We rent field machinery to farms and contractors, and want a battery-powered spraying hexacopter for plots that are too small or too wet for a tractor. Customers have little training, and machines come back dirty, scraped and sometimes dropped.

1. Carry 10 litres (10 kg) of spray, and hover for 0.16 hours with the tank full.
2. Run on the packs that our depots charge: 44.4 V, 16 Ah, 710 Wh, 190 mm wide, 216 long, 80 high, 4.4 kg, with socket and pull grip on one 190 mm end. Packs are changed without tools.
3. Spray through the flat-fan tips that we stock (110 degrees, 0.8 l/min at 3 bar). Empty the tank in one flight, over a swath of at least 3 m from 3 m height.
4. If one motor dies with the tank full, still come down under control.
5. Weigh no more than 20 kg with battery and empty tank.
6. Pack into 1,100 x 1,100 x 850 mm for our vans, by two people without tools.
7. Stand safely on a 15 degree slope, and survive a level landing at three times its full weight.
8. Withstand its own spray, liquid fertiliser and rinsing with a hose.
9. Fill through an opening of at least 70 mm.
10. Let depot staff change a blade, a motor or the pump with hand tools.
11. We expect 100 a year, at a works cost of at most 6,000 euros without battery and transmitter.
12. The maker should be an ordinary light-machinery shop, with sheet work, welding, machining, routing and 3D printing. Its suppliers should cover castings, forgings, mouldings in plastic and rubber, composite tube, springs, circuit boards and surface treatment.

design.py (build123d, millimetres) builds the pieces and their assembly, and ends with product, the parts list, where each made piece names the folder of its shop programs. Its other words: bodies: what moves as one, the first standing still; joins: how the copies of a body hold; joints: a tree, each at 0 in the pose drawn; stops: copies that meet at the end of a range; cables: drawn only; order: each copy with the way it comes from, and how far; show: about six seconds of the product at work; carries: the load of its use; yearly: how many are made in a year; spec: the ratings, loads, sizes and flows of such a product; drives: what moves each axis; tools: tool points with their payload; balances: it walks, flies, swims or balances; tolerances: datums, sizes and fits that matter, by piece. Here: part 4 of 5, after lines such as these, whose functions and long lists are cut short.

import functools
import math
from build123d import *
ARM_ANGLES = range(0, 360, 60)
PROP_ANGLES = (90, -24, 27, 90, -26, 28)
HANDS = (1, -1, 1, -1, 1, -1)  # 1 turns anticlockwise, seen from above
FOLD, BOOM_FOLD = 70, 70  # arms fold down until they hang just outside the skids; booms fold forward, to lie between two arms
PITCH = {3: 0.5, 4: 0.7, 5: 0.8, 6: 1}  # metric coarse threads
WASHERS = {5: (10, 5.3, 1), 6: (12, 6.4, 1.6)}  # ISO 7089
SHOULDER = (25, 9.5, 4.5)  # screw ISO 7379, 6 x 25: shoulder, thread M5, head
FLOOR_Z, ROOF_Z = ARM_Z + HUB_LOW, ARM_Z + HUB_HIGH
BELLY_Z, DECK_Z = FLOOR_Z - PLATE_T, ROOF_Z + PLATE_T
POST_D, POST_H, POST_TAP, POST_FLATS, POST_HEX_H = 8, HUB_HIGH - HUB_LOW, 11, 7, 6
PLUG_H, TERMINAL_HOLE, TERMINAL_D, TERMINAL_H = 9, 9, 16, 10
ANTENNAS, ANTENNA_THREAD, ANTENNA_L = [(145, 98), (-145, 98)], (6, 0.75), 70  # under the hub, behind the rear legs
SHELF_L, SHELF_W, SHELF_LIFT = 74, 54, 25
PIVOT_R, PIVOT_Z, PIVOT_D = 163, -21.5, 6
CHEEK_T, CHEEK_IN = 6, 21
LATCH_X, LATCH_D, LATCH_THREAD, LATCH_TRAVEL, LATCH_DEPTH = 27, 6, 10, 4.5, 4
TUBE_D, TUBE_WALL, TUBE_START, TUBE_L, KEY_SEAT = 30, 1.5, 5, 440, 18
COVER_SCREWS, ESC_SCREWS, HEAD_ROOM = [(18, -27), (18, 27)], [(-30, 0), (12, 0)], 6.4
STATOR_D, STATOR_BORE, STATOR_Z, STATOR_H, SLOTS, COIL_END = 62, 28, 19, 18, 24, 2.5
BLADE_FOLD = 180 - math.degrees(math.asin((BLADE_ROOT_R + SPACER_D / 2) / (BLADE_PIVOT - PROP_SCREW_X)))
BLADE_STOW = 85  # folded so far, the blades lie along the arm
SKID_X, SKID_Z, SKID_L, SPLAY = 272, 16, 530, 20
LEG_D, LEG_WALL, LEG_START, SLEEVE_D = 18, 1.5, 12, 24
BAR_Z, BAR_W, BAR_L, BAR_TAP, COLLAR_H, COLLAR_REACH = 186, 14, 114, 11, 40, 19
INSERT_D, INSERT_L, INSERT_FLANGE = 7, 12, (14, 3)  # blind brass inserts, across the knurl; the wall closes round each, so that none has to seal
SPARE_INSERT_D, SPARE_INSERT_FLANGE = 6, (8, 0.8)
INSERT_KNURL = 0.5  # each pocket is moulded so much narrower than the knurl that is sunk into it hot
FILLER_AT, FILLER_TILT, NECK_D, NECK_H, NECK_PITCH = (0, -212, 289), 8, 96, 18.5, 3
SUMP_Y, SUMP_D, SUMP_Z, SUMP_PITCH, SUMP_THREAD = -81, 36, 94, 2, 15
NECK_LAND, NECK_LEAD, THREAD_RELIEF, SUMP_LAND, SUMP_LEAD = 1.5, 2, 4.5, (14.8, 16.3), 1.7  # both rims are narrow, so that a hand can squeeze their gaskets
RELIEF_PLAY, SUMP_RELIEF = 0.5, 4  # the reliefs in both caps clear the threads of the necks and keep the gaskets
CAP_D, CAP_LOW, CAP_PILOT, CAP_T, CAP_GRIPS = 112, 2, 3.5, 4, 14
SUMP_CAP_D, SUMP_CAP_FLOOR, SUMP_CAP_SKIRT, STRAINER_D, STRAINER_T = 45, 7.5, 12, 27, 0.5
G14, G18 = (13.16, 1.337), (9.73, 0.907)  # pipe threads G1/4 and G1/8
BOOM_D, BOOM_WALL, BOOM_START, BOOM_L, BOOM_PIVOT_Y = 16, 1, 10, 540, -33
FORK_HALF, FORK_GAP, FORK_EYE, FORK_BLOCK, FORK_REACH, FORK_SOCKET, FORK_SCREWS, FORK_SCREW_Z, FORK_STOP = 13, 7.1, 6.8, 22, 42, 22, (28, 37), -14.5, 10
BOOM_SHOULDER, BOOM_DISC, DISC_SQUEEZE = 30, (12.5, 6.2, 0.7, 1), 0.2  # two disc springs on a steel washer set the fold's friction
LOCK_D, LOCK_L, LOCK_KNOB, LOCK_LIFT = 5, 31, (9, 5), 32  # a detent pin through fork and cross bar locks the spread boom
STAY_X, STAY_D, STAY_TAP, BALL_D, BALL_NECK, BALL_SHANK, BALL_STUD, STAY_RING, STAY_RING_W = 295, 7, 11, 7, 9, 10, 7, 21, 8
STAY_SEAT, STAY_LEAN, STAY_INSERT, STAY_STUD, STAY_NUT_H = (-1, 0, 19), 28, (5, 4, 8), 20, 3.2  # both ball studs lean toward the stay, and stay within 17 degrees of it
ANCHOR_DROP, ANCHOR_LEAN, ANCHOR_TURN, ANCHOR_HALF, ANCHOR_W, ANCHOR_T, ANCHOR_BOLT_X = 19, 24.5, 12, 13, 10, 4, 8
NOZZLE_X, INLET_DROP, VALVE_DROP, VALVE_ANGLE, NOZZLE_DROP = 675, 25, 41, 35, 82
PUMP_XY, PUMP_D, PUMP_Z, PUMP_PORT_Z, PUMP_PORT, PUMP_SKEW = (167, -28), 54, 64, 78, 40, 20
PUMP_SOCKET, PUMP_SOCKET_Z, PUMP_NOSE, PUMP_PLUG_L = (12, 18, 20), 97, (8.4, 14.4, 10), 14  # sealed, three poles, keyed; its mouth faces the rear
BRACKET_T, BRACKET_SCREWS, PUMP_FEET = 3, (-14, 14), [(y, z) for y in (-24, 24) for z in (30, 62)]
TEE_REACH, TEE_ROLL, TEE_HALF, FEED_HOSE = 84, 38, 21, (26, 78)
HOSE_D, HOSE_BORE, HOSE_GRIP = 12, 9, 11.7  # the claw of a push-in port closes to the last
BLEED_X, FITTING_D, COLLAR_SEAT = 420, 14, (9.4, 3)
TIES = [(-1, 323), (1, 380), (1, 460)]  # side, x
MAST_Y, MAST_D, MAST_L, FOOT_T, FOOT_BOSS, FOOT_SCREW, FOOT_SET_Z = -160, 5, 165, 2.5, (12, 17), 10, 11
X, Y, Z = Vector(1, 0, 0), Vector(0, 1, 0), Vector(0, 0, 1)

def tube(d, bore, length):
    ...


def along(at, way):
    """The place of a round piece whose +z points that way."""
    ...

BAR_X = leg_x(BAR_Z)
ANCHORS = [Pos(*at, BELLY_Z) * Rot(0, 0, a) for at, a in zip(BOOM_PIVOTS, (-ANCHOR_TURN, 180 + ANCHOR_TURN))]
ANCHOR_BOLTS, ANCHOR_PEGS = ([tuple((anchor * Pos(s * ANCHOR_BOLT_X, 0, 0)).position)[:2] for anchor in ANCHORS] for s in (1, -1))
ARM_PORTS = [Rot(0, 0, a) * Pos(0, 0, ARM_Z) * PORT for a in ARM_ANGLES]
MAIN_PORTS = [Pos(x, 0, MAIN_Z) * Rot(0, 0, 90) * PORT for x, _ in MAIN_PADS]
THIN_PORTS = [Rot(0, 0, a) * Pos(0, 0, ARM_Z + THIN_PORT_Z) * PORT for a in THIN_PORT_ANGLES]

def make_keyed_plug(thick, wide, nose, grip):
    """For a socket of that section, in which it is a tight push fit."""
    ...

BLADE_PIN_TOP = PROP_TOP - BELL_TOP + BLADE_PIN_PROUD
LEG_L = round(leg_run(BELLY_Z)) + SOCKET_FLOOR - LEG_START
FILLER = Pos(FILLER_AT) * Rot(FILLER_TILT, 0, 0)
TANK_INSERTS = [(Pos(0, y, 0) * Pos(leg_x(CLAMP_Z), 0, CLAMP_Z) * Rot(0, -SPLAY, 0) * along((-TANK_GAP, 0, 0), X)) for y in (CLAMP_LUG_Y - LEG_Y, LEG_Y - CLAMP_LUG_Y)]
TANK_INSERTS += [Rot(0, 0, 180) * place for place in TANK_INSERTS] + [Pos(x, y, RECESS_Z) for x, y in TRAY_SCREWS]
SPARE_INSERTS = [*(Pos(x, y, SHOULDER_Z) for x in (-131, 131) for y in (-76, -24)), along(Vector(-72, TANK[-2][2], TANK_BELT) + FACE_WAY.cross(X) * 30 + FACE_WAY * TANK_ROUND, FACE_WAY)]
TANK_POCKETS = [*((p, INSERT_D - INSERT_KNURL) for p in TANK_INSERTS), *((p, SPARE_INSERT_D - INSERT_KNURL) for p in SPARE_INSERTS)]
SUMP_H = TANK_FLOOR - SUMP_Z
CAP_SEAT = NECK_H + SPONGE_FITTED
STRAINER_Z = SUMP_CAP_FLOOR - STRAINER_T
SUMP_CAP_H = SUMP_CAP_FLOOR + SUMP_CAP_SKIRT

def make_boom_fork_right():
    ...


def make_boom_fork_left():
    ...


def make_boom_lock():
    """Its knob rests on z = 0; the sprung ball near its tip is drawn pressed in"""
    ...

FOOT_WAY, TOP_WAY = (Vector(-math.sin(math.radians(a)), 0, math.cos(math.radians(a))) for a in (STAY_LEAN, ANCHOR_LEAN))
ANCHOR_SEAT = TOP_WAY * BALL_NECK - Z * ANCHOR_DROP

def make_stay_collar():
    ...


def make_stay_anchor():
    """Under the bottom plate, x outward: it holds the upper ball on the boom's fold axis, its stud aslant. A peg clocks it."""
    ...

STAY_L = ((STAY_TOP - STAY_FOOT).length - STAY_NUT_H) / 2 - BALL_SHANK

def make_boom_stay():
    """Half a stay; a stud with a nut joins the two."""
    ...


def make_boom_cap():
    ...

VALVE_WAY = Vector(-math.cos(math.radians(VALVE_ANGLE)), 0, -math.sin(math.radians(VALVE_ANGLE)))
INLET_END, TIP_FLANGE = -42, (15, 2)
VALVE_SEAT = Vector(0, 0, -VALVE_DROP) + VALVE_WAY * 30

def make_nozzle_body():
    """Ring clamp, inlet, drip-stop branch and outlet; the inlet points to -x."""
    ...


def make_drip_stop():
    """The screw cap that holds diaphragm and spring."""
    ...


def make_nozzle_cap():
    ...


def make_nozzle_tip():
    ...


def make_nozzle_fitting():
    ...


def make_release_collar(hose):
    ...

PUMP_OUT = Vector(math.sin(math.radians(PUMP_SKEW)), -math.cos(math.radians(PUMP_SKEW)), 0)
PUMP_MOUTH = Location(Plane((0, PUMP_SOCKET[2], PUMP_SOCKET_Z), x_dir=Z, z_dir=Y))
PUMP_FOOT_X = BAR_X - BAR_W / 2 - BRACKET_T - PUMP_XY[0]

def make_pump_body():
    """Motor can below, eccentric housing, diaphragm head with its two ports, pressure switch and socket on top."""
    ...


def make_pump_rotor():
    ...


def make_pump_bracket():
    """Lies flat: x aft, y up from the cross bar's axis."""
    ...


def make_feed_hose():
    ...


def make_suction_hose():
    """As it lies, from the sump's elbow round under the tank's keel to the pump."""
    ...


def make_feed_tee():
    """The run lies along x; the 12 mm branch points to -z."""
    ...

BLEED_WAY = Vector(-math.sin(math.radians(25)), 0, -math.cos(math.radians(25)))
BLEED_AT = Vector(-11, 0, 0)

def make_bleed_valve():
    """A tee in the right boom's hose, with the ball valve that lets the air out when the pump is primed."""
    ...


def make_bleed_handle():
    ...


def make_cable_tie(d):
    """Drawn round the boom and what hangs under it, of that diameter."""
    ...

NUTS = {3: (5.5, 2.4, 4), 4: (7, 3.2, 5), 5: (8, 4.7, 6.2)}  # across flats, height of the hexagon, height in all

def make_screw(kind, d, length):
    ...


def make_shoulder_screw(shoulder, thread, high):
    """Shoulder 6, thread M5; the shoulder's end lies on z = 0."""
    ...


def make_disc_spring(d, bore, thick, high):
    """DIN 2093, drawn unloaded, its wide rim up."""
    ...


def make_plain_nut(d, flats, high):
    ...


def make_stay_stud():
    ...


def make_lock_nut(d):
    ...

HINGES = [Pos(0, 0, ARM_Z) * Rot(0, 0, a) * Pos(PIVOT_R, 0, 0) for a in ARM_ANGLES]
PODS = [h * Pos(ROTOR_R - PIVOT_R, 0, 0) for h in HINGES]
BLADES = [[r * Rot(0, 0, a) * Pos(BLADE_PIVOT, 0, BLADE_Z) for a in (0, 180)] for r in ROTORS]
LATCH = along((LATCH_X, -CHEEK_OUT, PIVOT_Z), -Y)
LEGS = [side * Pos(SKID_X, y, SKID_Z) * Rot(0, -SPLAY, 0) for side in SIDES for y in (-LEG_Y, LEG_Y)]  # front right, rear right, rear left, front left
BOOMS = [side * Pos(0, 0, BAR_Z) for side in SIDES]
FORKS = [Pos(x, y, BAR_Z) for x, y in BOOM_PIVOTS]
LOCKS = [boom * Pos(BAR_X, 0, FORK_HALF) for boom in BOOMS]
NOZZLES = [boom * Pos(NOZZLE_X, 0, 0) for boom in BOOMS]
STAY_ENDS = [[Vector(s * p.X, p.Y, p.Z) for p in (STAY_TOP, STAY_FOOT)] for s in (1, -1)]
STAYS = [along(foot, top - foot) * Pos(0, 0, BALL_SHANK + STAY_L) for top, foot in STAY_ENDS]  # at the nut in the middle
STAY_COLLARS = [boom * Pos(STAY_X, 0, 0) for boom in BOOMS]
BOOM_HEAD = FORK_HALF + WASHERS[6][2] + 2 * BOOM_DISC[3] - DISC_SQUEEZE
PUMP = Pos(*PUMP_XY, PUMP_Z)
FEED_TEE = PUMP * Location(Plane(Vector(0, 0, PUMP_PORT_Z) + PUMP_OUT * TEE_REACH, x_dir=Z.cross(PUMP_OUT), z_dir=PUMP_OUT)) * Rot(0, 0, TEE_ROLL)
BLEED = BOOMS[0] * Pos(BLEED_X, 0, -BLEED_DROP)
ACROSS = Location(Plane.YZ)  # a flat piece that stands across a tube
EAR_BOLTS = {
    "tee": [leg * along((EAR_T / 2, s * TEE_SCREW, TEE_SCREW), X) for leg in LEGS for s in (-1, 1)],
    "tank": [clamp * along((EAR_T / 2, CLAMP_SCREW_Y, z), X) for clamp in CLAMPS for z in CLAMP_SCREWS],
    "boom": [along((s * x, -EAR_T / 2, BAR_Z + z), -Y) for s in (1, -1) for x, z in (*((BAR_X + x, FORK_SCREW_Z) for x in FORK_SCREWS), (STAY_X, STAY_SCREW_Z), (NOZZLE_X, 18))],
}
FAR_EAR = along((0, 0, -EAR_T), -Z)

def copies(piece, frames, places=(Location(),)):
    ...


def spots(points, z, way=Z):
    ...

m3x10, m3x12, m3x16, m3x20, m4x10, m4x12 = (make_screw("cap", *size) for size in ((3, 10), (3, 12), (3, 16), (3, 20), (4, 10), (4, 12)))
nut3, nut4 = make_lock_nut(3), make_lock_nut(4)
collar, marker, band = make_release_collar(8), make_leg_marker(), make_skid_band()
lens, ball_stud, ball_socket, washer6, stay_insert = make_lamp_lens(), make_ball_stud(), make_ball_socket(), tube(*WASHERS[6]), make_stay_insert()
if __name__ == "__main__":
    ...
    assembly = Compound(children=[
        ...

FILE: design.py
        # Pump, booms and nozzles
        Location(Plane.YZ.offset(BAR_X - BAR_W / 2 - BRACKET_T)) * Pos(0, BAR_Z, 0) * make_pump_bracket(),  # Pump bracket-1
        *copies(m4x10, [along((BAR_X - BAR_W / 2 - BRACKET_T, y, BAR_Z), -X) for y in BRACKET_SCREWS]),  # Bracket screw, thread lock
        PUMP * make_pump_body(),  # Pump-1

        PUMP * make_pump_rotor(),  # Pump rotor-1
        PUMP * PUMP_MOUTH * make_keyed_plug(*PUMP_NOSE, PUMP_PLUG_L),  # Pump plug-1
        *copies(make_screw("cap", 4, 8), [PUMP * along((PUMP_FOOT_X + BRACKET_T, y, z), X) for y, z in PUMP_FEET]),  # Pump screw, thread lock
        PUMP * along(Vector(0, 0, PUMP_PORT_Z) + PUMP_OUT * FEED_HOSE[0], PUMP_OUT) * make_feed_hose(),  # Feed hose-1
        Location() * make_suction_hose(),  # Suction hose-1
        FEED_TEE * make_feed_tee(),  # Feed tee-1
        *copies(collar, [FEED_TEE * along((s * TEE_HALF, 0, 0), s * X) for s in (-1, 1)]),  # Feed tee collar
        FEED_TEE * along((0, 0, -22), -Z) * make_release_collar(HOSE_D),  # Feed tee branch collar-1
        FORKS[0] * make_boom_fork_right(),  # Boom fork right-1
        FORKS[1] * make_boom_fork_left(),  # Boom fork left-1
        *copies(make_shoulder_screw(BOOM_SHOULDER, *SHOULDER[1:]), FORKS, [Pos(0, 0, BOOM_HEAD - BOOM_SHOULDER)]),  # Boom pivot screw
        *copies(washer6, FORKS, [along((0, 0, s * FORK_HALF), s * Z) for s in (1, -1)]),  # Boom pivot washer
        *copies(make_lock_nut(5), FORKS, [along((0, 0, -FORK_HALF - WASHERS[6][2]), -Z)]),  # Boom pivot nut
        *copies(make_disc_spring(*BOOM_DISC), FORKS, [Pos(0, 0, FORK_HALF + WASHERS[6][2]), along((0, 0, BOOM_HEAD), -Z)]),  # Boom disc spring
        *copies(make_boom_lock(), LOCKS),  # Boom lock pin
        *copies(tube(BOOM_D, BOOM_D - 2 * BOOM_WALL, BOOM_L), BOOMS, [along((BAR_X + BOOM_START, 0, 0), X)]),  # Boom tube
        *copies(make_boom_cap(), BOOMS, [along((BAR_X + BOOM_START + BOOM_L, 0, 0), X)]),  # Boom cap
        *copies(m3x16, EAR_BOLTS["boom"]),  # Boom bolt
        *copies(nut3, EAR_BOLTS["boom"], [FAR_EAR]),  # Boom nut
        *copies(make_stay_collar(), STAY_COLLARS),  # Stay collar
        *copies(stay_insert, STAY_COLLARS, [along(STAY_SEAT, FOOT_WAY)]),  # Stay insert
        *copies(make_boom_stay(), STAYS, [Pos(0, 0, -STAY_L), Pos(0, 0, STAY_NUT_H)]),  # Boom stay
        *copies(make_stay_stud(), STAYS, [Pos(0, 0, (STAY_STUD + STAY_NUT_H) / 2)]),  # Stay stud, thread lock
        *copies(make_plain_nut(4, NUTS[4][0], STAY_NUT_H), STAYS),  # Stay nut
        *copies(ball_stud, ANCHORS, [along((0, 0, -ANCHOR_DROP), TOP_WAY)]),  # Upper ball stud
        *copies(ball_socket, [along(top, foot - top) for top, foot in STAY_ENDS]),  # Upper ball socket
        *copies(ball_stud, STAY_COLLARS, [along(Vector(STAY_SEAT) + FOOT_WAY * BALL_NECK, -FOOT_WAY)]),  # Lower ball stud
        *copies(ball_socket, [along(foot, top - foot) for top, foot in STAY_ENDS]),  # Lower ball socket
        *copies(make_stay_anchor(), ANCHORS),  # Stay anchor
        *copies(stay_insert, ANCHORS, [along(ANCHOR_SEAT, -TOP_WAY)]),  # Anchor insert
        *copies(m4x12, spots(ANCHOR_BOLTS, FLOOR_Z)),  # Anchor screw
        *copies(nut4, spots(ANCHOR_BOLTS, BELLY_Z - ANCHOR_T, -Z)),  # Anchor nut
        *copies(make_nozzle_body(), NOZZLES),  # Nozzle body
        *copies(make_drip_stop(), NOZZLES, [along(VALVE_SEAT, VALVE_WAY)]),  # Nozzle drip stop
        *copies(make_nozzle_cap(), NOZZLES, [Pos(0, 0, -NOZZLE_DROP)]),  # Nozzle cap
        *copies(make_nozzle_tip(), NOZZLES, [Pos(0, 0, -NOZZLE_DROP)]),  # Nozzle tip
        *copies(make_nozzle_fitting(), NOZZLES, [along((INLET_END, 0, -INLET_DROP), -X)]),  # Nozzle fitting
        *copies(collar, NOZZLES, [along((INLET_END - 16, 0, -INLET_DROP), -X)]),  # Nozzle fitting collar
        BLEED * make_bleed_valve(),  # Bleed valve-1
        BLEED * Location(Plane(BLEED_AT + BLEED_WAY * 24 - Y * 10, x_dir=X, z_dir=-Y)) * make_bleed_handle(),  # Bleed valve handle-1
        *copies(collar, [BLEED * along((s * TEE_HALF, 0, 0), s * X) for s in (-1, 1)]),  # Bleed valve collar
        BOOMS[0] * Pos(BLEED_X + 10, 0, 0) * ACROSS * make_cable_tie(FITTING_D),  # Valve tie-1
        *copies(make_cable_tie(8), [Pos(s * x, 0, BAR_Z) * ACROSS for s, x in TIES]),  # Hose tie
    ])


# ======== The product ========
ARMS = range(len(ARM_ANGLES))
BLACK, CARBON, NYLON, BRIGHT = "#1b1b1d black anodised", "#3a393d plastic", "#262628 plastic", "stainless steel"
ALUMINIUM, HOSE = "aluminium 6061-T6", "#e4e2d2 plastic"


LOCKED = {"Leg stud": "high-strength thread lock", "Lamp screw": "nylon patch", "Terminal screw": "nylon patch", **dict.fromkeys((  # every screw without a lock nut; thread lock would crack a lens
    "Post screw", "Plate screw", "Board screw", "Shelf screw", "Mast set screw", "Bridge screw", "Root screw", "Tube locating screw", "Cover screw", "Controller screw", "Antenna nut",
    "Motor screw", "Shaft screw", "Propeller screw", "Socket screw", "Cross bar screw", "Tank screw", "Tray screw", "Ramp screw", "Bracket screw", "Pump screw", "Stay stud"), "thread lock")}


def full(name):
    return f"{name}, {LOCKED[name]}" if name in LOCKED else name


def some(name, *numbers):
    return [f"{full(name)}-{n}" for n in numbers]


def every(name, count):
    return some(name, *range(1, count + 1))


def of(name, k, each=1):
    """The copies of a piece that belong to arm, leg or side k."""
    return some(name, *range(k * each + 1, (k + 1) * each + 1))


def blades_of(k):
    return of("Propeller blade CCW" if HANDS[k] > 0 else "Propeller blade CW", k // 2, 2)


def lens_of(k):
    return of("Red lens", k) if k < 4 else of("Green lens", k - 4)


def point(frame, p=(0, 0, 0)):
    return [round(v, 3) for v in (frame * Pos(p)).position]


def way(frame, v):
    return [round(v, 6) for v in (frame * Pos(Vector(v).normalized())).position - frame.position]


def made(folder, material, finish, **more):
    return {"folder": folder, "material": material, "finish": finish, **more}


def bought(name, material, finish, grams, **more):
    return {"bought": name, "material": material, "finish": finish, "grams": grams, **more}


def standard(name, finish=BRIGHT):
    return {"bought": name, "finish": finish}


def thread(male, d, start, end, pitch=None):
    return {"male": male, "d": d, "pitch": pitch or PITCH[d], "from": list(start), "to": list(end)}


def carbon_tube(d, wall, length, note=""):
    return bought(f"roll-wrapped carbon fibre tube {d} x {d - 2 * wall:g} x {length}{note}", "carbon fibre", CARBON, round(math.pi * (d - wall) * wall * length * 0.00155))


MOTOR = "frameless brushless outrunner motor 6218, 150 KV, 44.4 V, 2400 W, 3.3 N m peak, sensorless"
BEARING_UNIT = "ball bearing 6900-2RS, 10 x 22 x 6, sealed on both sides, stainless"
LATCH_UNIT = "mini index plunger M10x1, hardened pin 6 with a conical tip, travel 6, spring 5 to 14 N, slim knob, thread lock"
PUMP_UNIT = "diaphragm pump on a brushless motor 44.4 V 60 W, 5 l/min, 5 bar, with driver, pressure switch, sealed three-pole socket and brass inserts in its foot"
PACK_UNIT = "lithium polymer battery 12S, 44.4 V, 16 Ah, 710 Wh, 20 C, in a hard case, with protection board and thermistor"
NOZZLE_UNIT = "spray nozzle for 16 mm boom, with ring clamp, diaphragm drip stop and 110 degree flat fan tip, 0.8 l/min at 3 bar"
FITTING_UNIT, TEE_UNIT, BLEED_UNIT = "push-in fitting G1/8 with O-ring, 8 mm tube, straight, 10 bar", "push-in reducing tee 8-12-8, 10 bar", "push-in tee 8 mm with bleed ball valve, 10 bar"
BALL_JOINT = "axial ball joint M4, ball 7, stud 7, swivel 18 degrees, thread lock"
SOCKET_THREAD = [thread(True, 4, (0, 0, BALL_SHANK), (0, 0, BALL_SHANK + 8))]
STUD_THREAD = [thread(True, 4, (0, 0, BALL_NECK), (0, 0, BALL_NECK + BALL_STUD))]
SCREWS = {
    "ISO4762 M3x6": ["Controller screw"], "ISO4762 M3x8": ["Motor screw"], "ISO4762 M3x10": ["Plate screw", "Shelf screw", "Mast screw", "Bridge screw"],
    "ISO4762 M3x12": ["Root screw", "Socket screw", "Wall screw"], "ISO4762 M3x16": ["Board screw", "Tee bolt", "Tank clamp bolt", "Boom bolt", "Pod clamp screw"],
    "ISO4762 M3x20": ["Cover screw", "Lamp screw"], "ISO4762 M4x8": ["Pump screw"], "ISO4762 M4x10": ["Post screw", "Bracket screw"], "ISO4762 M4x12": ["Anchor screw"],
    "ISO4762 M4x14": ["Clip screw"], "ISO4026 M4x20": ["Leg stud"],
    "ISO7380 M3x4": ["Tube locating screw"], "ISO7380 M4x22": ["Propeller screw"], "ISO7380 M5x12": ["Tray screw"], "ISO7380 M5x16": ["Tank screw", "Ramp screw"],
    "ISO7380 M6x10": ["Shaft screw", "Terminal screw"], "ISO4026 M3x4": ["Mast set screw"], "ISO7089 M5": ["Tank washer"], "ISO7089 M6": ["Shaft washer", "Boom pivot washer"],
    "ISO10511 M3": ["Wall nut", "Mast nut", "Tee nut", "Tank clamp nut", "Boom nut", "Pod clamp nut"], "ISO10511 M4": ["Anchor nut", "Clip nut"], "ISO7040 M5": ["Boom pivot nut"],
    "ISO4032 M4": ["Stay nut"], "ISO4035 M6x0.75": ["Antenna nut"], "ROD M4x20": ["Stay stud"], "DIN6799 5": ["Pivot clip"],
}
PIECES = {
    "Top plate": made("top_plate", "phenolic laminate", CARBON),
    "Bottom plate": made("bottom_plate", "phenolic laminate", CARBON),
    "Controller shelf": made("controller_shelf", "phenolic laminate", CARBON),
    "Hub post": made("hub_post", "aluminium 7075-T6", BLACK, threads=[thread(False, 4, (0, 0, 0), (0, 0, POST_TAP)), thread(False, 4, (0, 0, POST_H), (0, 0, POST_H - POST_TAP))]),
    "Hub wall": made("hub_wall", "PA12", "#141416 plastic"),
    "Wall gasket": made("wall_gasket", "foam", "black foam"),
    "Lead guard": made("lead_guard", "PA12", NYLON),
    "Power board": made("power_board", "FR4", "black plastic"),
    "Controller pad": made("controller_pad", "foam", "black foam"),
    "Mast foot": made("mast_foot", ALUMINIUM, "aluminium"),
    "Mast head": made("mast_head", ALUMINIUM, "aluminium"),
    "Hinge cheek": made("hinge_cheek", ALUMINIUM, BLACK),
    "Hinge bridge": made("hinge_bridge", ALUMINIUM, BLACK),
    "Pivot pin": made("pivot_pin", "stainless steel 303", BRIGHT),
    "Buffer pin": made("buffer_pin", "aluminium 7075-T6", "aluminium"),
    "Fold buffer": made("fold_buffer", "TPU", "black rubber"),
    "Arm root": made("arm_root", ALUMINIUM, BLACK),
    "Arm sleeve": made("arm_sleeve", ALUMINIUM, BLACK),
    "Tube bung": made("tube_bung", "rubber EPDM", "black rubber"),
    "Motor mount": made("motor_mount", ALUMINIUM, BLACK),
    "Pod cover": made("pod_cover", ALUMINIUM, BLACK),
    "Tube seal": made("tube_seal", "rubber EPDM", "black rubber"),
    "Phase seal": made("phase_seal", "rubber EPDM", "black rubber"),
    "Pod gasket": made("pod_gasket", "foam", "black foam"),
    "Hood gasket": made("hood_gasket", "foam", "black foam"),
    "Lens gasket": made("lens_gasket", "foam", "black foam"),
    "Lamp hood": made("lamp_hood", "PA12", NYLON),
    "Lamp board": made("lamp_board", "FR4", "#f4f4f2 plastic"),
    "Red lens": made("lamp_lens", "PC", "#4a1414 plastic"),
    "Green lens": made("lamp_lens", "PC", "#8dffa6 plastic"),
    "Stator post": made("stator_post", ALUMINIUM, "aluminium"),
    "Bearing sleeve": made("bearing_sleeve", ALUMINIUM, "aluminium"),
    "Bearing spacer": made("bearing_spacer", ALUMINIUM, "aluminium"),
    "Rotor bell": made("rotor_bell", ALUMINIUM, BLACK),
    "Rotor shaft": made("rotor_shaft", "stainless steel 303", BRIGHT),
    "Propeller lower plate": made("prop_lower_plate", "aluminium 7075-T6", BLACK),
    "Propeller upper plate": made("prop_upper_plate", "aluminium 7075-T6", BLACK),
    "Propeller spacer": made("prop_spacer", ALUMINIUM, BLACK),
    "Blade pin": made("blade_pin", "stainless steel 303", BRIGHT, threads=[thread(False, 5, (0, 0, BLADE_PIN_TOP), (0, 0, 0))]),
    # Blades are paired by weight to 0.1 g, and each rotor is balanced with its propeller
    "Propeller blade CCW": made("blade_ccw", "PA6-GF30", "#505a60 plastic"),
    "Propeller blade CW": made("blade_cw", "PA6-GF30", "#505a60 plastic"),
    "Leg socket": made("leg_socket", ALUMINIUM, BLACK),
    "Skid tee": made("skid_tee", "PA12", NYLON),
    "Front leg marker": made("leg_marker", "silicone", "#eef3ea rubber"),
    "Rear leg marker": made("leg_marker", "silicone", "#ff9fd0 rubber"),
    "Skid foam": made("skid_foam", "foam", "#3f433a foam"),
    "Front skid band": made("skid_band", "silicone", "#f6e27a rubber"),
    "Rear skid band": made("skid_band", "silicone", "#f088a8 rubber"),
    "Leg collar A": made("leg_collar_a", "PA12", NYLON),
    "Leg collar B": made("leg_collar_b", "PA12", NYLON),
    "Cross bar": made("cross_bar", ALUMINIUM, BLACK),
    "Tank clamp": made("tank_clamp", "PA12", NYLON),
    "Tank": made("tank", "HDPE", "#ececee plastic"),
    "Filler neck": made("filler_neck", "HDPE", "#ececee plastic", threads=[thread(True, NECK_D, (0, 0, 0), (0, 0, NECK_H - NECK_LEAD), NECK_PITCH)]),
    "Sump neck": made("sump_neck", "HDPE", "#ececee plastic", threads=[thread(True, SUMP_D, (0, 0, SUMP_H - SUMP_THREAD), (0, 0, SUMP_H - SUMP_LEAD), SUMP_PITCH)]),
    "Filler cap": made("filler_cap", "acetal (POM)", "#1c1c1c plastic", threads=[thread(False, NECK_D, (0, 0, CAP_PILOT + 0.5), (0, 0, CAP_SEAT - THREAD_RELIEF), NECK_PITCH)]),
    "Filler gasket": made("filler_gasket", "foam", "black foam"),
    "Sump cap": made("sump_cap", "acetal (POM)", "#f6f6f0 plastic", threads=[thread(False, SUMP_D, (0, 0, SUMP_CAP_FLOOR + SUMP_RELIEF), (0, 0, SUMP_CAP_H), SUMP_PITCH),
                                                                            thread(False, G14[0], (0, 0, 0), (0, 0, STRAINER_Z), G14[1])]),
    "Sump gasket": made("sump_gasket", "rubber EPDM", "black rubber"),
    "Battery tray": made("battery_tray", "aluminium 5052-H32", BLACK),
    "Battery ramp": made("battery_ramp", "PA12", NYLON),
    "Battery pad": made("battery_pad", "rubber EPDM", "black rubber"),
    "Pump bracket": made("pump_bracket", "aluminium 5052-H32", BLACK),
    "Feed hose": made("feed_hose", "TPU", HOSE),
    "Boom fork right": made("boom_fork_right", "PA12", NYLON),
    "Boom fork left": made("boom_fork_left", "PA12", NYLON),
    "Stay collar": made("stay_collar", "PA12", NYLON),
    "Stay anchor": made("stay_anchor", "PA12", NYLON),
    "Boom stay": made("boom_stay", ALUMINIUM, BLACK),
    "Arm tube": carbon_tube(TUBE_D, TUBE_WALL, TUBE_L, ", drilled"),
    "Leg tube": carbon_tube(LEG_D, LEG_WALL, LEG_L, ", drilled"),
    "Skid tube": carbon_tube(LEG_D, LEG_WALL, SKID_L),
    "Boom tube": carbon_tube(BOOM_D, BOOM_WALL, BOOM_L),
    "Mast": bought(f"pultruded carbon fibre rod {MAST_D} x {MAST_L}", "carbon fibre", CARBON, 5),
    "Stator": bought(MOTOR, "electrical steel", "grey steel", 150),
    "Stator winding": bought(MOTOR, "copper", "copper", 85),
    "Magnet ring": bought(MOTOR, "steel and neodymium", "nickel", 85),
    "Bearing outer ring": bought(BEARING_UNIT, "stainless steel 420", BRIGHT, 5.5),
    "Bearing inner ring": bought(BEARING_UNIT, "stainless steel 420", BRIGHT, 4),
    "Speed controller": bought("brushless motor controller (ESC) 12S, 80 A, sensorless, potted, with 12 V lamp output", "aluminium and potting", "#1b3a2a plastic", 55,
                               threads=[thread(False, 3, (*at, 0), (*at, 5)) for at in ESC_SCREWS]),
    "Latch body": bought(LATCH_UNIT, "stainless steel", "blackened steel", 8, threads=[thread(True, LATCH_THREAD, (0, 0, 0), (0, 0, -CHEEK_T), 1)]),
    "Latch pin": bought(LATCH_UNIT, "stainless steel", "#c8202c paint", 6),
    "Latch bush": bought("hardened locating bush with a conical bore, for an index plunger's 6 mm pin, 10 across, 8 long, stainless", "stainless steel 420", BRIGHT, 3.5),
    "Boom disc spring": bought("stainless disc spring, 12.5 across, bore 6.2, 0.7 thick, 660 N", "stainless spring steel 301", BRIGHT, 0.5, flexible=True),
    "Boom lock pin": bought("detent pin 5 x 26 with knob, stainless, 12 kN double shear", "stainless steel 304", BRIGHT, 6.5),
    "Blade spring": bought("stainless disc spring, 16 across, bore 8.2, 0.4 thick, 0.9 free, 130 N at 0.6", "stainless spring steel 301", BRIGHT, 0.47, flexible=True),
    "Tank clamp pin": bought("slotted spring pin ISO 8752 3 x 24, heavy duty, 6.32 kN, stainless", "stainless spring steel 301", BRIGHT, 0.8, flexible=True),
    "Pivot washer": bought("ptfe washer 6.2 x 12 x 1", "PTFE", "#f4f4f2 plastic", 0.2),
    "Blade washer": bought("ptfe washer 8.2 x 18 x 0.5, black", "PTFE", "black plastic", 0.22),
    "Tray washer": bought("large washer M5, ISO 7093, 5.3 x 15 x 1.2, stainless", "stainless steel 304", BRIGHT, 1.5),
    "Blade bush": bought("knurled brass bush 8 x 10 x 6", "brass", "brass", 1.45),
    "Blade pivot screw": bought("wafer head screw M5 x 10, head 12 x 1.5, stainless A4-80, thread lock", "stainless steel 316", BRIGHT, 2.7, threads=[thread(True, 5, (0, 0, 0), (0, 0, -10))]),
    **{full(name): bought(f"shoulder screw 6 x {length}, M5, ISO 7379, stainless", "stainless steel", BRIGHT, grams, threads=[thread(True, 5, (0, 0, 0), (0, 0, -SHOULDER[1]))])
       for name, length, grams in (("Boom pivot screw", BOOM_SHOULDER, 10), ("Cross bar screw", SHOULDER[0], 9))},
    "Flight controller": bought("flight controller 5 V 2 W, with gyros, accelerometers, barometer and 8 outputs", "aluminium", "#4a4d52 paint", 90),
    "Power module": bought("power module 12S to 5 V 3 A, with voltage sensing", "aluminium", "#4a4d52 paint", 35),
    "Radio receiver": bought("radio receiver 2.4 GHz, 5 V 0.5 W, S.BUS, two antenna sockets", "ABS", "black plastic", 15),
    "Antenna": bought("whip antenna 2.4 GHz, 70 long, with bulkhead thread M6x0.75 and coaxial lead", "TPE", "black plastic", 6, threads=[thread(True, ANTENNA_THREAD[0], (0, 0, 0), (0, 0, 8), ANTENNA_THREAD[1])]),
    "GPS puck": bought("GPS receiver with compass, 5 V 0.5 W", "ASA", "#f4f4f2 plastic", 40),
    "Arm socket": bought("XT60 board socket, 60 A", "PA6", "#f0c020 plastic", 3.5),
    "Arm plug": bought("XT60 cable plug, 60 A", "PA6", "#f0c020 plastic", 3.5),
    "Auxiliary socket": bought("XT30 board socket, 15 A", "PA6", "#f0c020 plastic", 1),
    "Auxiliary plug": bought("XT30 cable plug, 15 A", "PA6", "#f0c020 plastic", 1),
    "Phase plug": bought("three-pole motor plug, keyed, 60 A", "PA6", "#f0c020 plastic", 4),
    "Pump plug": bought("sealed three-pole plug, keyed, with a seal on each lead, 60 V, 7.5 A, IP67", "PA6", "black plastic", 4),
    "Lamp plug": bought("two-pole plug, keyed, 1 A", "PA6", "#f4f4f2 plastic", 0.2),
    "Main terminal": bought("solder-in power terminal M6, tinned brass, 350 A", "brass", "nickel", 15, threads=[thread(False, 6, (0, 0, TERMINAL_H), (0, 0, 0))]),
    "Cable lug": bought("crimped tubular cable lug 25 mm2, M6, tinned copper", "copper", "nickel", 12),
    "Arm lead grommet": bought("split sealing grommet for a 22 mm hole, 4 mm panel, ways 4, 4 and 2", "rubber EPDM", "black rubber", 3.5),
    "Battery lead grommet": bought("split sealing grommet for a 17 mm hole, 4 mm panel, way 11", "rubber EPDM", "black rubber", 1.6),
    "Thin lead grommet": bought("split sealing grommet for a 10 mm hole, 4 mm panel, way 3", "rubber EPDM", "black rubber", 0.9),
    "Hub vent": bought("snap-in membrane vent for a 10 mm hole, 2.5 mm panel, IP67", "TPE", "black rubber", 0.7),
    "Pump lead grommet": bought("split sealing grommet for a 20 mm hole, 2.5 mm panel, three ways of 2", "rubber EPDM", "black rubber", 2.7),
    "Lead clip": bought("nylon P-clip 11 mm, 10 wide, M4, black", "PA6", "black plastic", 0.9, flexible=True),  # a strap, bent round its lead
    "Board spacer": bought("round spacer M3 x 5, bore 3.2, outside 6, nylon", "PA6", "#f4f4f2 plastic", 0.1),
    "Board standoff": bought("brass board pillar 25 long, 5.5 across flats, tapped M3 at both ends", "brass", "brass", 4.4,
                             threads=[thread(False, 3, (0, 0, 0), (0, 0, 9)), thread(False, 3, (0, 0, SHELF_LIFT), (0, 0, SHELF_LIFT - 9))]),
    "Skid plug": bought("ribbed tube end plug for tube dia. 18 x 1.5", "LDPE", "black plastic", 1.5),
    "Boom cap": bought("tube end cap over tube dia. 16", "rubber", "black rubber", 5),
    **{name: bought(f"blind knurled heat-set insert M{d}, knurl {knurl} for a {knurl - INSERT_KNURL:g} pocket, flange {head}, for rotationally moulded tanks", "brass", "nickel", grams, threads=[thread(False, d, (0, 0, high), (0, 0, 1.5 - INSERT_L))])
       for name, d, knurl, (head, high), grams in (("Tank insert", 5, INSERT_D, INSERT_FLANGE, 5.5), ("Accessory insert", 4, SPARE_INSERT_D, SPARE_INSERT_FLANGE, 2))},
    "Vent valve": bought("duckbill vent valve for a 5 mm hole, 4 mm panel, opens at 5 mbar", "rubber FKM", "black rubber", 0.3),
    **{name: standard("INSERT M4x8", "brass") for name in ("Stay insert", "Anchor insert")},
    "Suction hose": bought("polyurethane hose 12 x 9, 10 bar, cut to length", "TPU", HOSE, 20, flexible=True),
    "Strainer": bought("suction strainer, 50 mesh, flange 27", "stainless steel", BRIGHT, 5),
    "Sump elbow": bought("push-in swivel elbow G1/4 with O-ring, 12 mm tube, 10 bar", "PBT", "black plastic", 20, threads=[thread(True, G14[0], (0, 0, 0), (0, 0, 6.5), G14[1])]),
    "Battery": bought(PACK_UNIT, "ABS", "#55565a plastic", 4350),
    "Battery panel": bought(PACK_UNIT, "ABS", "#1c1a1a plastic", 25),
    "Battery handle": bought(PACK_UNIT, "ABS", "#d4d4e2 plastic", 10),
    "Battery plug": bought("anti-spark battery plug, two poles for 25 mm2, 200 A lasting, 350 A peak", "PA6", "#f0c020 plastic", 60),
    "Battery strap": bought("hook-and-loop cinch strap 25 x 650", "fabric", "black fabric", 15, flexible=True),
    "Pump": bought(PUMP_UNIT, "PP", "#202020 plastic", 300, threads=[thread(False, 4, (PUMP_FOOT_X, y, z), (PUMP_FOOT_X - 6, y, z)) for y, z in PUMP_FEET]),
    "Pump rotor": bought(PUMP_UNIT, "steel", "steel", 90),
    "Feed tee": bought(TEE_UNIT, "PBT", "black plastic", 14),
    "Feed tee collar": bought(TEE_UNIT, "POM", "#3f6df0 plastic", 0.4),
    "Feed tee branch collar": bought(TEE_UNIT, "POM", "#3f6df0 plastic", 0.6),
    "Bleed valve": bought(BLEED_UNIT, "PBT", "black plastic", 22),
    "Bleed valve handle": bought(BLEED_UNIT, "POM", "#1c8cf0 plastic", 1.5),
    "Bleed valve collar": bought(BLEED_UNIT, "POM", "#3f6df0 plastic", 0.4),
    "Nozzle body": bought(NOZZLE_UNIT, "PP", "#242424 plastic", 30, threads=[thread(False, G18[0], (INLET_END, 0, -INLET_DROP), (INLET_END + 8, 0, -INLET_DROP), G18[1]),
                          thread(True, 16, VALVE_SEAT, VALVE_SEAT - VALVE_WAY * 7, 1.5), thread(True, 17, (0, 0, -NOZZLE_DROP), (0, 0, 8 - NOZZLE_DROP), 1.5)]),
    "Nozzle drip stop": bought(NOZZLE_UNIT, "PP", "#242424 plastic", 9, threads=[thread(False, 16, (0, 0, -6), (0, 0, 0), 1.5)]),
    "Nozzle cap": bought(NOZZLE_UNIT, "PP", "#242424 plastic", 8, threads=[thread(False, 17, (0, 0, 0), (0, 0, 6), 1.5)]),
    "Nozzle tip": bought(NOZZLE_UNIT, "POM", "#e09a30 plastic", 1.5),
    "Nozzle fitting": bought(FITTING_UNIT, "brass", "brass", 11, threads=[thread(True, G18[0], (0, 0, 0), (0, 0, -6), G18[1])]),
    "Nozzle fitting collar": bought(FITTING_UNIT, "POM", "#3f6df0 plastic", 0.4),
    **{end + " ball stud": bought(BALL_JOINT, "stainless steel", BRIGHT, 3, threads=STUD_THREAD) for end in ("Upper", "Lower")},
    **{end + " ball socket": bought(BALL_JOINT, "stainless steel", BRIGHT, 4, threads=SOCKET_THREAD) for end in ("Upper", "Lower")},
    "Valve tie": bought("cable tie 3.6 x 200, nylon, 180 N", "PA6", "black plastic", 0.6, flexible=True),
    "Hose tie": bought("cable tie 3.6 x 140, nylon, 180 N", "PA6", "black plastic", 0.5, flexible=True),
    **{full(name): standard(size) for size, names in SCREWS.items() for name in names},
}

BODIES, JOINTS, STOPS, DRIVES, JOINS = {"frame": []}, [], [], [], []
BOOM_NAMES = ("right boom", "left boom")
FORK_NAMES = ("Boom fork right-1", "Boom fork left-1")
for k, boom in enumerate(BOOM_NAMES):
    lock = boom + " lock"
    BODIES[boom] = [FORK_NAMES[k], *(c for name, each in (("Boom bolt", 4), ("Boom nut", 4), ("Boom pivot washer", 2), ("Boom disc spring", 2), ("Boom stay", 2)) for c in of(name, k, each)),
                    *(c for name in ("Boom pivot screw", "Boom pivot nut", "Boom tube", "Boom cap", "Stay collar", "Stay insert", "Stay stud", "Stay nut", "Upper ball socket", "Lower ball socket",
                                     "Lower ball stud", "Nozzle body", "Nozzle drip stop", "Nozzle cap", "Nozzle tip", "Nozzle fitting", "Nozzle fitting collar") for c in of(name, k))]
    BODIES[lock] = of("Boom lock pin", k)
    JOINTS += [{"name": boom + " fold", "type": "hinge", "on": "frame", "moves": boom, "at": point(FORKS[k]), "axis": [0, 0, 2 * k - 1], "range": [0, BOOM_FOLD],
                "after": {lock: LOCK_LIFT}, "holds_by": [*of("Boom lock pin", k), *of("Cross bar", k)]},
               {"name": lock, "type": "slide", "on": boom, "moves": lock, "at": point(LOCKS[k]), "axis": [0, 0, 1], "range": [0, LOCK_LIFT], "comes_out": True}]
    STOPS += [{"joint": boom + " fold", "at": at, "between": [FORK_NAMES[k], *of("Cross bar", k)]} for at in (0, BOOM_FOLD)] + [{"joint": lock, "at": 0, "between": [*of("Boom lock pin", k), FORK_NAMES[k]]}]
    JOINS += [[c, *of("Boom tube", k), "clamp"] for c in (FORK_NAMES[k], *of("Stay collar", k), *of("Nozzle body", k))]
    JOINS += [[*of("Boom cap", k), *of("Boom tube", k), "press"]]  # rubber, stretched on
    JOINS += [[*of("Stay insert", k), *of("Stay collar", k), "press"], [*of("Anchor insert", k), *of("Stay anchor", k), "press"]]  # knurled, and sunk in hot
BODIES["right boom"] += ["Bleed valve-1", "Bleed valve handle-1", *every("Bleed valve collar", 2), "Valve tie-1", *some("Hose tie", 2, 3)]
BODIES["left boom"] += ["Hose tie-1"]
UNLOCKED = {boom + " lock": LOCK_LIFT for boom in BOOM_NAMES}
BOOMS_ASIDE = {boom + " fold": BOOM_FOLD for boom in BOOM_NAMES}


def stowed(k):
    """Propeller k turned across its arm, and both blades folded toward the hub."""
    across = (ARM_ANGLES[k] - PROP_ANGLES[k]) % 180 - 90
    side = round(math.sin(math.radians(PROP_ANGLES[k] + across - ARM_ANGLES[k])))
    return {f"rotor {k + 1}": across, f"blade {k + 1}a": BLADE_STOW * side, f"blade {k + 1}b": -BLADE_STOW * side}


for k in ARMS:
    arm, rotor, fold, latch = (f"{name} {k + 1}" for name in ("arm", "rotor", "arm fold", "latch"))
    BODIES[arm] = [*lens_of(k), *(c for name, each in (
        ("Arm root", 1), ("Root screw", 2), ("Arm tube", 1), ("Tube locating screw", 2), ("Motor mount", 1), ("Pod cover", 1), ("Pod clamp screw", 4), ("Pod clamp nut", 4), ("Cover screw", 2),
        ("Tube seal", 1), ("Speed controller", 1), ("Phase plug", 1), ("Lamp plug", 1), ("Controller screw", 2), ("Lamp hood", 1), ("Lamp board", 1), ("Lamp screw", 2),
        ("Latch bush", 1), ("Arm sleeve", 1), ("Tube bung", 1), ("Pod gasket", 1), ("Phase seal", 1), ("Hood gasket", 1), ("Lens gasket", 1),
        ("Stator post", 1), ("Motor screw", 4), ("Stator", 1), ("Stator winding", 1), ("Bearing outer ring", 2), ("Bearing sleeve", 1)) for c in of(name, k, each))]
    BODIES[rotor] = [c for name, each in (
        ("Rotor bell", 1), ("Magnet ring", 1), ("Rotor shaft", 1), ("Bearing inner ring", 2), ("Bearing spacer", 1), ("Shaft washer", 1), ("Shaft screw", 1), ("Propeller lower plate", 1),
        ("Propeller upper plate", 1), ("Propeller spacer", 2), ("Propeller screw", 2), ("Blade pin", 2), ("Blade spring", 2), ("Blade washer", 4), ("Blade pivot screw", 2)) for c in of(name, k, each)]
    BODIES[latch] = of("Latch pin", k)  # its spring and the stop of its pull are inside the plunger
    JOINTS += [
        {"name": latch, "type": "slide", "on": "frame", "moves": latch, "at": point(HINGES[k] * LATCH), "axis": way(HINGES[k], -Y), "range": [0, LATCH_TRAVEL]},
        {"name": fold, "type": "hinge", "on": "frame", "moves": arm, "at": point(HINGES[k], (0, 0, PIVOT_Z)), "axis": way(HINGES[k], Y), "range": [0, FOLD],
         "after": {latch: LATCH_TRAVEL, **UNLOCKED, **BOOMS_ASIDE, **stowed(k)}, "holds_by": [*of("Latch pin", k), *of("Latch bush", k)], "lifted": True},  # latched both spread and folded
        {"name": rotor, "type": "hinge", "on": arm, "moves": rotor, "at": point(PODS[k], (0, 0, STATOR_Z)), "axis": [0, 0, 1]}]
    STOPS += [{"joint": fold, "at": 0, "between": [*of("Arm sleeve", k), *of("Hinge bridge", k)]}, {"joint": fold, "at": FOLD, "between": [*of("Arm root", k), *of("Fold buffer", k)]}]
    DRIVES.append({"joint": rotor, "by": [*of("Stator", k), *of("Magnet ring", k)], "rated": 1.6, "peak": 3.3, "speed": 5800 * 6})
    for n, copy in enumerate(blades_of(k)):
        name = f"blade {k + 1}{'ab'[n]}"
        BODIES[name] = [copy, of("Blade bush", k, 2)[n]]
        JOINTS.append({"name": name, "type": "hinge", "on": rotor, "moves": name, "at": point(BLADES[k][n]), "axis": [0, 0, 1], "range": [-BLADE_FOLD, BLADE_FOLD],
                       "holds_by": [of("Blade washer", k, 4)[2 * n + 1], copy]})  # the disc spring presses the root between its washers
        JOINS += [[of("Blade bush", k, 2)[n], copy, "press"], [of("Blade pin", k, 2)[n], *of("Propeller lower plate", k), "press"]]
        STOPS += [{"joint": name, "at": s * BLADE_FOLD, "between": [copy, of("Propeller spacer", k, 2)[1 - n]]} for s in (-1, 1)]
    JOINS += [[*of(name, k), *of("Arm tube", k), "clamp"] for name in ("Arm root", "Motor mount", "Pod cover")]
    JOINS += [[*of("Stator", k), *of("Stator post", k), "glue"], [*of("Magnet ring", k), *of("Rotor bell", k), "glue"], [*of("Rotor shaft", k), *of("Rotor bell", k), "press"]]
    JOINS += [[c, *of("Stator post", k), "press"] for c in of("Bearing outer ring", k, 2)]
    JOINS += [[*of("Latch bush", k), *of("Arm root", k), "press"], [*of("Arm sleeve", k), *of("Arm tube", k), "glue"]]
    JOINS += [[*of(name, k), *of(seat, k), "press"] for name, seat in (("Tube seal", "Arm tube"), ("Tube bung", "Arm tube"), ("Phase seal", "Motor mount"))]  # rubber, stretched on or squeezed in
    JOINS += [[*of(name, k), *of(seat, k), "glue"] for name, seat in (("Pod gasket", "Pod cover"), ("Hood gasket", "Lamp hood"), ("Lens gasket", "Lamp board"))]  # self-adhesive
    JOINS += [[*of(name, k), *of("Speed controller", k), "press"] for name in ("Phase plug", "Lamp plug")]  # held by their sprung contacts
    JOINS += [[*of("Arm socket", k), "Power board-1", "solder"], [*of("Pivot clip", k), *of("Pivot pin", k), "snap"]]
BODIES["pump rotor"], BODIES["cap"] = ["Pump rotor-1"], ["Filler cap-1", "Filler gasket-1", "Vent valve-1"]
JOINTS += [{"name": "pump", "type": "hinge", "on": "frame", "moves": "pump rotor", "at": point(PUMP, (0, 0, 24)), "axis": [0, 0, 1]},
           {"name": "filler cap", "type": "screw", "on": "frame", "moves": "cap", "at": point(FILLER), "axis": way(FILLER, Z), "pitch": NECK_PITCH, "range": [0, 2160], "comes_out": True}]  # the thread lets go after four turns
DRIVES.append({"joint": "pump", "by": ["Pump-1", "Pump rotor-1"], "rated": 0.15, "peak": 0.3, "speed": 3000 * 6})

MARKERS = ["Front leg marker-1", "Rear leg marker-1", "Rear leg marker-2", "Front leg marker-2"]
COLLAR_NAMES = ["Leg collar A-1", "Leg collar B-1", "Leg collar A-2", "Leg collar B-2"]
for k in range(len(LEGS)):
    JOINS += [[*of(name, k), *of("Leg tube", k), "clamp"] for name in ("Leg socket", "Skid tee", "Tank clamp")] + [[*of("Tank clamp pin", k), *of("Tank clamp", k), "press"]]
    JOINS += [[*of("Skid tee", k), *of("Skid tube", k // 2), "clamp"], [*of("Skid plug", k), *of("Skid tube", k // 2), "press"]]
    # Soft sleeves, stretched on
    JOINS += [[MARKERS[k], *of("Leg tube", k), "press"], *([c, *of("Skid tube", k // 2), "press"] for c in (*of("Skid foam", k), *of(("Front skid band", "Rear skid band")[k % 2], k // 2)))]
INSERTS = every("Tank insert", len(TANK_INSERTS)) + every("Accessory insert", len(SPARE_INSERTS))
JOINS += [[c, "Tank-1", "press"] for c in INSERTS]  # knurled, and sunk hot into narrower blind pockets

JOINS += [[name + "-1", "Tank-1", "weld"] for name in ("Filler neck", "Sump neck")] + [["Mast head-1", "Mast-1", "glue"]]
JOINS += [[c, "Power board-1", "solder"] for c in every("Auxiliary socket", 2) + every("Main terminal", 2)]
WALL_GROMMETS = list(zip(every("Arm lead grommet", 6) + every("Battery lead grommet", 2) + every("Thin lead grommet", 3), ARM_PORTS + MAIN_PORTS + THIN_PORTS))
JOINS += [[c, "Hub wall-1", "snap"] for c, _ in WALL_GROMMETS] + [[c, "Bottom plate-1", "snap"] for c in ("Pump lead grommet-1", "Hub vent-1")] + [["Vent valve-1", "Filler cap-1", "snap"]]
JOINS += [["Filler gasket-1", "Filler cap-1", "snap"]]  # it lies in the relief, behind the crests of the cap's thread
# Double-sided adhesive tape
JOINS += [[a, b, "glue"] for a, b in (("Controller pad-1", "Controller shelf-1"), ("Flight controller-1", "Controller pad-1"), ("Power module-1", "Bottom plate-1"), ("Radio receiver-1", "Bottom plate-1"),
                                      ("GPS puck-1", "Mast head-1"), ("Battery pad-1", "Battery tray-1"), ("Battery pad-2", "Battery tray-1"),
                                      ("Wall gasket-1", "Hub wall-1"), ("Wall gasket-2", "Hub wall-1"))]
# Plugs, which their sprung contacts hold and a hand pulls out
JOINS += [[*of(name + " plug", k), *of(name + " socket", k), "press"] for name, count in (("Arm", len(ARMS)), ("Auxiliary", 2)) for k in range(count)] + [["Battery plug-1", "Battery-1", "press"], ["Pump plug-1", "Pump-1", "press"]]
# Push-in ports: a claw holds the hose and an O-ring seals it
JOINS += [["Feed hose-1", "Pump-1", "press"], ["Feed tee-1", "Feed hose-1", "press"], ["Suction hose-1", "Pump-1", "press"], ["Suction hose-1", "Sump elbow-1", "press"]]
# Hook-and-loop straps and ratchet cable ties, pulled tight
JOINS += [[c, held, "tie"] for c in every("Battery strap", 2) for held in ("Battery-1", "Battery tray-1")]
JOINS += [["Valve tie-1", "Boom tube-1", "tie"], ["Valve tie-1", "Bleed valve-1", "tie"], ["Hose tie-1", "Boom tube-2", "tie"], ["Hose tie-2", "Boom tube-1", "tie"], ["Hose tie-3", "Boom tube-1", "tie"]]
# Parts of bought units, which come joined; the valve's handle turns a quarter and the collars slide to free a hose
JOINS += [["Battery panel-1", "Battery-1", "glue"], ["Battery handle-1", "Battery panel-1", "glue"], ["Bleed valve handle-1", "Bleed valve-1", "press"]]
JOINS += [[c, name + "-1", "press"] for name in ("Feed tee", "Bleed valve") for c in every(name + " collar", 2)] + [["Feed tee branch collar-1", "Feed tee-1", "press"]]
JOINS += [[c, fitting, "press"] for c, fitting in zip(every("Nozzle fitting collar", 2), every("Nozzle fitting", 2))]

# ---- Order of assembly: each lead and hose is laid with the piece that it ends on ----
# Screws and posts are tightened to 1 N m (M3), 2 N m (M4), 3 N m (M5) and 4 N m (M6); those that bear on plastic to half of that. The leg studs are A4-80.
WORLD = Location()


def put(names, source=None, travel=30, frame=WORLD):
    return {"put": names} if source is None else {"put": names, "from": way(frame, source), "travel": travel}


def group(name, steps, source=None, travel=30, frame=WORLD):
    return [{"group": name, "steps": steps}, put(["@" + name], source, travel, frame)]


def bolted(bolts, nuts, frame):
    """Bolts through clamp ears, and their nuts."""
    return [put(bolts, Z, 20, frame), put(nuts, -Z, 10, frame)]


def arm_steps(k):
    h = HINGES[k]
    bearings = [list(pair) for pair in zip(of("Bearing outer ring", k, 2), of("Bearing inner ring", k, 2))]
    cheeks, washers, bridge_screws, keys = of("Hinge cheek", k, 2), of("Pivot washer", k, 2), of("Bridge screw", k, 4), of("Tube locating screw", k, 2)
    return [
        put(of("Motor mount", k)), put(of("Phase seal", k), Z, 10),  # the stator's plug drops through the slot before the seal is pressed in
        *group(f"stator {k + 1}", [put(of("Stator post", k)), put(bearings[1], -Z), put(of("Bearing sleeve", k), -Z), put(of("Bearing spacer", k), -Z), put(bearings[0], -Z),
                                   put(of("Stator", k) + of("Stator winding", k), Z)], Z),
        put(of("Motor screw", k, 4), -Z),
        *group(f"bell {k + 1}", [put(of("Rotor bell", k)), put(of("Rotor shaft", k), Z, 45), put(of("Magnet ring", k), -Z, 35)], Z, 40),
        put(of("Shaft washer", k), -Z), put(of("Shaft screw", k), -Z),
        *group(f"tube {k + 1}", [put(of("Arm tube", k)), put(of("Arm sleeve", k), -X, 95, h), put(of("Tube bung", k), -X, 10, h), put(of("Tube seal", k), X, 60, h)], -Z), put(keys[1:], Z),
        # The phase plug goes in while the cover hangs on the slack of its leads
        *group(f"cover {k + 1}", [put(of("Pod cover", k)), put(of("Speed controller", k), Z), put(of("Controller screw", k, 2), -Z),
                                  *group(f"hood {k + 1}", [put(of("Lamp hood", k)), put(of("Hood gasket", k), -X, 10, h)], X, 20, h),
                                  put(of("Lamp board", k), X, 20, h), put(of("Lens gasket", k), X, 20, h), put(lens_of(k), X, 20, h), put(of("Lamp screw", k, 2), X, 30, h),
                                  put(of("Lamp plug", k), Z, 15), put(of("Pod gasket", k), Z, 15), put(of("Phase plug", k), Y, 10, h)], -Z),
        put(of("Cover screw", k, 2), -Z), put(of("Pod clamp screw", k, 4), Z), put(of("Pod clamp nut", k, 4), -Z),
        *group(f"root {k + 1}", [put(of("Arm root", k)), put(of("Latch bush", k), -Y, 15, h)], -X, 55, h), put(keys[:1], -Z), put(of("Root screw", k, 2), -Y, 20, h),
        # Both washers are threaded on the pivot pin
        *group(f"cheek {k + 1}", [put(cheeks[1:]), put(of("Pivot pin", k), Y, 60, h), put(washers[1:], -Y, 55, h), put(of("Buffer pin", k), -Y, 10, h), put(of("Fold buffer", k), -Y, 50, h)], Y, 55, h),
        put(washers[:1], -Y, 15, h), put(cheeks[:1], -Y, 20, h), put(of("Pivot clip", k), -Z, 15),
        put(of("Hinge bridge", k), Z, 60), put(bridge_screws[:2], Z), put(bridge_screws[2:3], -Y, 15, h), put(bridge_screws[3:], Y, 15, h),
        put(of("Latch body", k) + of("Latch pin", k), -Y, 20, h)]


def gear_steps(side):
    legs, frame = (2 * side, 2 * side + 1), LEGS[2 * side]
    steps = [put(of("Skid tube", side))]
    for k, end in zip(legs, (-Y, Y)):
        steps += [put(of("Skid tee", k), end, 230, frame), put(of("Leg tube", k), Z, 40, frame), *bolted(of("Tee bolt", k, 2), of("Tee nut", k, 2), EAR_BOLTS["tee"][2 * k]), put([MARKERS[k]], Z, LEG_L, frame)]
    for n, (band_name, end) in enumerate((("Front skid band", -Y), ("Rear skid band", Y))):
        steps += [put(of("Skid foam", 2 * side + n), end, 180), put(of(band_name, side), end, 40), put(of("Skid plug", 2 * side + n), end)]
    steps += group(f"cross bar {side + 1}", [put(of("Cross bar", side)), put([COLLAR_NAMES[legs[0]]], -Y, 15, frame), put([COLLAR_NAMES[legs[1]]], Y, 15, frame)], Z, 230, frame)
    for k, end in zip(legs, (-Y, Y)):
        steps += [put(of("Cross bar screw", k), end, 40, frame), put(of("Tank clamp", k), Z, 140, frame), put(of("Tank clamp pin", k), X, 30, frame),
                  *bolted(of("Tank clamp bolt", k, 2), of("Tank clamp nut", k, 2), EAR_BOLTS["tank"][2 * k])]
    for k in legs:
        steps += [put(of("Leg socket", k), Z, 40, frame), put(of("Socket screw", k, 2), -Y, 20, frame), put(of("Leg stud", k, 2), Z, 15)]
    return steps


def tank_steps():
    return [put(["Tank-1"]), put(["Filler neck-1"], Z, 15, FILLER), put(["Sump neck-1"], -Z, 15), *(put([name], Z, 15, place) for name, (place, _) in zip(INSERTS, TANK_POCKETS)),
            *group("tray", [put(["Battery tray-1"]), put(every("Battery pad", 2), Z), {"put": every("Battery strap", 2), "in_place": "threaded"}], Z, 50),
            put(every("Battery ramp", 2) + every("Tray washer", 2), Z), put(every("Tray screw", 2) + every("Ramp screw", 2), Z),
            *group("sump", [put(["Sump cap-1"]), put(["Sump elbow-1"], -Z), put(["Strainer-1"], Z), put(["Sump gasket-1"], Z)], -Z, 40)]


def boom_steps(k):
    frame, (top, foot), (lower, upper), washers, springs = BOOMS[k], STAY_ENDS[k], of("Boom stay", k, 2), of("Boom pivot washer", k, 2), of("Boom disc spring", k, 2)
    bolts, nuts, ear = of("Boom bolt", k, 4), of("Boom nut", k, 4), EAR_BOLTS["boom"][0]
    pivot = [put(of("Boom pivot screw", k)), *(put([c], -Z, 45) for c in (springs[1], springs[0], washers[0]))]
    stay = [put([lower]), put(of("Stay stud", k), top - foot), put(of("Stay nut", k), top - foot), put([upper], top - foot),
            put(of("Upper ball socket", k) + of("Upper ball stud", k), top - foot), put(of("Lower ball socket", k) + of("Lower ball stud", k), foot - top),
            *group(f"stay collar {k + 1}", [put(of("Stay collar", k)), put(of("Stay insert", k), FOOT_WAY, 15, frame)], -FOOT_WAY, 15, frame),
            *group(f"stay anchor {k + 1}", [put(of("Stay anchor", k)), put(of("Anchor insert", k), -TOP_WAY, 15, ANCHORS[k])], TOP_WAY, 15, ANCHORS[k])]
    nozzle = [put([c for name in ("Nozzle body", "Nozzle drip stop", "Nozzle cap", "Nozzle tip") for c in of(name, k)]), put(of("Nozzle fitting", k) + of("Nozzle fitting collar", k), -X, 15, frame)]
    return [put([FORK_NAMES[k]], X, 40, frame), *group(f"boom pivot {k + 1}", pivot, Z, 40), put(washers[1:], -Z, 15), put(of("Boom pivot nut", k), -Z, 15), put(of("Boom lock pin", k), Z, 35),
            *group(f"stay {k + 1}", stay, -Z, 20), put(of("Anchor nut", k), X, 15, ANCHORS[k]), put(of("Anchor screw", k), Z, 15), put(of("Boom tube", k), X, 100, frame),
            *group(f"nozzle {k + 1}", nozzle, X, 160, frame), put(of("Boom cap", k), X, 40, frame), *bolted(bolts, nuts, ear)]


ORDER = [put(["Bottom plate-1"]), put(["Pump lead grommet-1", "Hub vent-1"], Z, 10), put(every("Antenna", 2), -Z, 15), put(every("Antenna nut", 2), Z, 15),
         *group("hub wall", [put(["Hub wall-1"]), put(["Wall gasket-1"], -Z, 10), put(["Wall gasket-2"], Z, 10), *(put([c], Z, 12, port) for c, port in WALL_GROMMETS)], Z),
         put(every("Wall screw", 3), Z, 70), put(every("Wall nut", 3), -Z), put(every("Board spacer", 4), Z, 70),
         *group("power board", [put(["Power board-1"]), put(every("Arm socket", 6) + every("Auxiliary socket", 2) + every("Main terminal", 2), Z)], Z, 70),
         put(every("Board standoff", 4), Z, 70), put(every("Board screw", 4), -Z), put(every("Cable lug", 2), Z, 55), put(every("Terminal screw", 2), Z, 55),
         put(["Lead guard-1"], Y), put(every("Lead clip", 2), Z), put(every("Clip screw", 2), Z), put(every("Clip nut", 2), -Z),
         put(["Controller shelf-1"], Z, 40), put(every("Shelf screw", 4), Z, 45),
         put(["Controller pad-1"], Z, 40), put(["Flight controller-1"], Z, 40), put(["Power module-1", "Radio receiver-1"], Z, 70)]
for k in ARMS:
    ORDER += [*group(f"arm {k + 1}", arm_steps(k), Z), put(of("Plate screw", k, 4), -Z)]
for side in (0, 1):
    ORDER += [*group(f"skid frame {side + 1}", gear_steps(side), -Z), put(of("Hub post", side, 4), Z, 80)]
